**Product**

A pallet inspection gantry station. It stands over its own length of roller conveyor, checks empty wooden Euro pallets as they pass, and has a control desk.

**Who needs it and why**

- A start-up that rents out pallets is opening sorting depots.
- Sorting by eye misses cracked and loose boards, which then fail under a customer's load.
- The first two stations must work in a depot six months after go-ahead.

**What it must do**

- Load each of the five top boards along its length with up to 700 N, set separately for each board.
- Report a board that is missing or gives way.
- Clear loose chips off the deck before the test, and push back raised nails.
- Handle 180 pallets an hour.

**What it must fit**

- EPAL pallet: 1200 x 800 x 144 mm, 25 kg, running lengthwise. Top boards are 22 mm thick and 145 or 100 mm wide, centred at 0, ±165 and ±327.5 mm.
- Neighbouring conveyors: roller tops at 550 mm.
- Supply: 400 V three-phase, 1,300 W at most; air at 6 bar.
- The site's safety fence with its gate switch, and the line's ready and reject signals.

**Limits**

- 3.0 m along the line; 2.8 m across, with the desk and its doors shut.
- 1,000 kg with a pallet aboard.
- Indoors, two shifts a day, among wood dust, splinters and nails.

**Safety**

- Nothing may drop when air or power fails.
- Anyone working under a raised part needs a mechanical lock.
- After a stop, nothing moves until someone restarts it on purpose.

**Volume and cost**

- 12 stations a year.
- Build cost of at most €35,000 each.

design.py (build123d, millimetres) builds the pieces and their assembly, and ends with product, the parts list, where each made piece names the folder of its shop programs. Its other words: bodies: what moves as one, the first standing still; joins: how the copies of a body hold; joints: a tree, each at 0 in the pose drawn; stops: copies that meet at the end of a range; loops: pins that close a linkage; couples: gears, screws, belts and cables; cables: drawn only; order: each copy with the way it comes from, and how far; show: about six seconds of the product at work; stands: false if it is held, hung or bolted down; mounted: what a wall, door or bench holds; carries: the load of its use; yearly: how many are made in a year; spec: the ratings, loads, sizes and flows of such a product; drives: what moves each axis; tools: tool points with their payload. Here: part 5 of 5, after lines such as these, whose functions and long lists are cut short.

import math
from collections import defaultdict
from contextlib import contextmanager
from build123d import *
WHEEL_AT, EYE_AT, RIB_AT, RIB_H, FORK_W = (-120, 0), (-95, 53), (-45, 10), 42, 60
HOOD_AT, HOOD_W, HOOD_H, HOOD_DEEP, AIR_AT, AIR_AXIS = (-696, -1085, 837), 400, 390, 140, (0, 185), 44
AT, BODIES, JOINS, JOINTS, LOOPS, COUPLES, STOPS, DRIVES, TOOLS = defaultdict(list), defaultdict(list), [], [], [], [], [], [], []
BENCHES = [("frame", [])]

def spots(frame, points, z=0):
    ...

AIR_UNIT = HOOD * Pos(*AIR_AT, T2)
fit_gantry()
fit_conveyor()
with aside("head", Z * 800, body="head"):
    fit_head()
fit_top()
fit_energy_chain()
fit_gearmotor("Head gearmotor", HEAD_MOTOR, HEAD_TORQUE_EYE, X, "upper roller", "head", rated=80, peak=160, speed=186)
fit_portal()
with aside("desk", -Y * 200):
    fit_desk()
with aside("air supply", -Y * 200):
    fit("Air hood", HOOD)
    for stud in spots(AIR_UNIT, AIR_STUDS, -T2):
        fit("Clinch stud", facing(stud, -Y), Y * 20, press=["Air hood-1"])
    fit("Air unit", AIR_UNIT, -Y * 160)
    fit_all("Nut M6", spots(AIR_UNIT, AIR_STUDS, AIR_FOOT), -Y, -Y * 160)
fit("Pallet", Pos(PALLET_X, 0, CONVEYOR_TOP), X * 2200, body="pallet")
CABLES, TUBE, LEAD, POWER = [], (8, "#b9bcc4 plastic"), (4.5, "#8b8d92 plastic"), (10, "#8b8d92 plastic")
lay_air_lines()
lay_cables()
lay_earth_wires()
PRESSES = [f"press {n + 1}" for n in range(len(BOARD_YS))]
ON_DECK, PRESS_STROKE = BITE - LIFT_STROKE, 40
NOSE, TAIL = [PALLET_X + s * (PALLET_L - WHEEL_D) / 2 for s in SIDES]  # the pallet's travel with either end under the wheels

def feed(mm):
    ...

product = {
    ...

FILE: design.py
    # 400 V 3N~ 10 A from the site: entry way 18, lockable isolator, breaker, two contactors in series, two inverters (2.2 A, 3.3 A peak, with motor protection).
    #   Inverter 1 feeds the head gearmotor (1.1 A) by way 4 and the energy chain, inverter 2 the conveyor gearmotor (1.5 A) by way 8; both 4G1.5, earthed at the inverter.
    #   Earth: from the terminal row to both inverters, the power supply, the desk, each door, the gantry (way 13), both rails (ways 14, 16) and the head (way 15).
    # 24 V 5 A from the short-circuit-proof power supply: controller, touch panel, safety relay, contactors, sensors and valves, 2 A in all.
    #   Controller outputs: six valves by the multipole (way 2), both inverters, air on, and ready and reject by the line socket.
    #   Analogue inputs: five travel sensors by the junction box (way 3), and the lift's (way 12).
    #   Digital inputs: stop status, broom switches (ways 5, 6), pulse sensor (way 7), and line clear by the line socket.
    #   The stop button and the gate socket have two channels each. Either opens the safety relay, whose three contacts drop a contactor each and the dump valve (way 1);
    #   its signal contact makes the controller clear all outputs. It closes again only when the reset button is pressed and let go, with both contactors' mirror
    #   contacts shut. Nothing moves then: the dump valve's contact is fed by the air-on output, which, like the run outputs, waits for Start on the touch panel.
    # Air, 6 bar: air unit, valve terminal; valves 2 to 6 work a test cylinder each, through its regulator. Valve 1 at rest lifts the head at 6 bar; switched, it pulls it down
    #   through the lift regulator at 3.5 bar (1960 N). With the air dumped or a tube cut, the holding valves in the cap ports keep the head from sinking; the rod sides vent.
    #   If the lift's sensor shows the head stalled for 0.2 s on a latch that was left in, the controller raises it again.
    # Head and roller nips lie open: the station runs inside the site's fence, whose gate switch plugs into the gate socket
    "cables": CABLES,
    "order": BENCHES[0][1],
    "show": [
        {"move": feed(NOSE), "seconds": 1.2, "steady": True},
        {"move": {"lift": ON_DECK}, "seconds": 0.6},
        {"move": dict.fromkeys(PRESSES, PRESS_STROKE), "seconds": 0.4},
        {"move": feed(TAIL), "seconds": 4.7, "steady": True},
        {"move": dict.fromkeys(PRESSES, 0), "seconds": 0.4},
        {"move": {"lift": 0}, "seconds": 0.6}],
    "carries": [{"on": [f"Roller tube-{n}" for n in (6, 7, 8, 9, 10)], "newtons": 6100},  # under the head: pallet, head and the lift's pull with its regulator wide open
                {"on": ["Roller tube-8"], "newtons": 3500}],  # under the test wheels, as a pallet's front end comes in
    "stands": False,
    # Floor plates, feet and plinth are anchored to the floor, the air hood is bolted to the fence; the site's anchors and bolts are left out
    "mounted": [f"{piece}-{n + 1}" for piece in ("Floor plate", "Levelling foot", "Air hood") for n in range(len(AT[piece]))] + ["Long plinth panel-1", "Long plinth panel-3"],
    "spec": {"grams": 850000,
             "volts": 400, "watts": 1300,
             "work": [{"drive": "press 3", "by": "fluid", "out": "lever 3", "travel": 43, "newtons": 700 * -WHEEL_AT[0], "rated": 1178}],
             "flows": [{"of": "air", "bar": 6, "bore": 10, **{end: list(spots(AIR_UNIT, [(x, 0, AIR_AXIS)])[0]) for end, x in (("in", -115), ("out", 120))}}]},
}
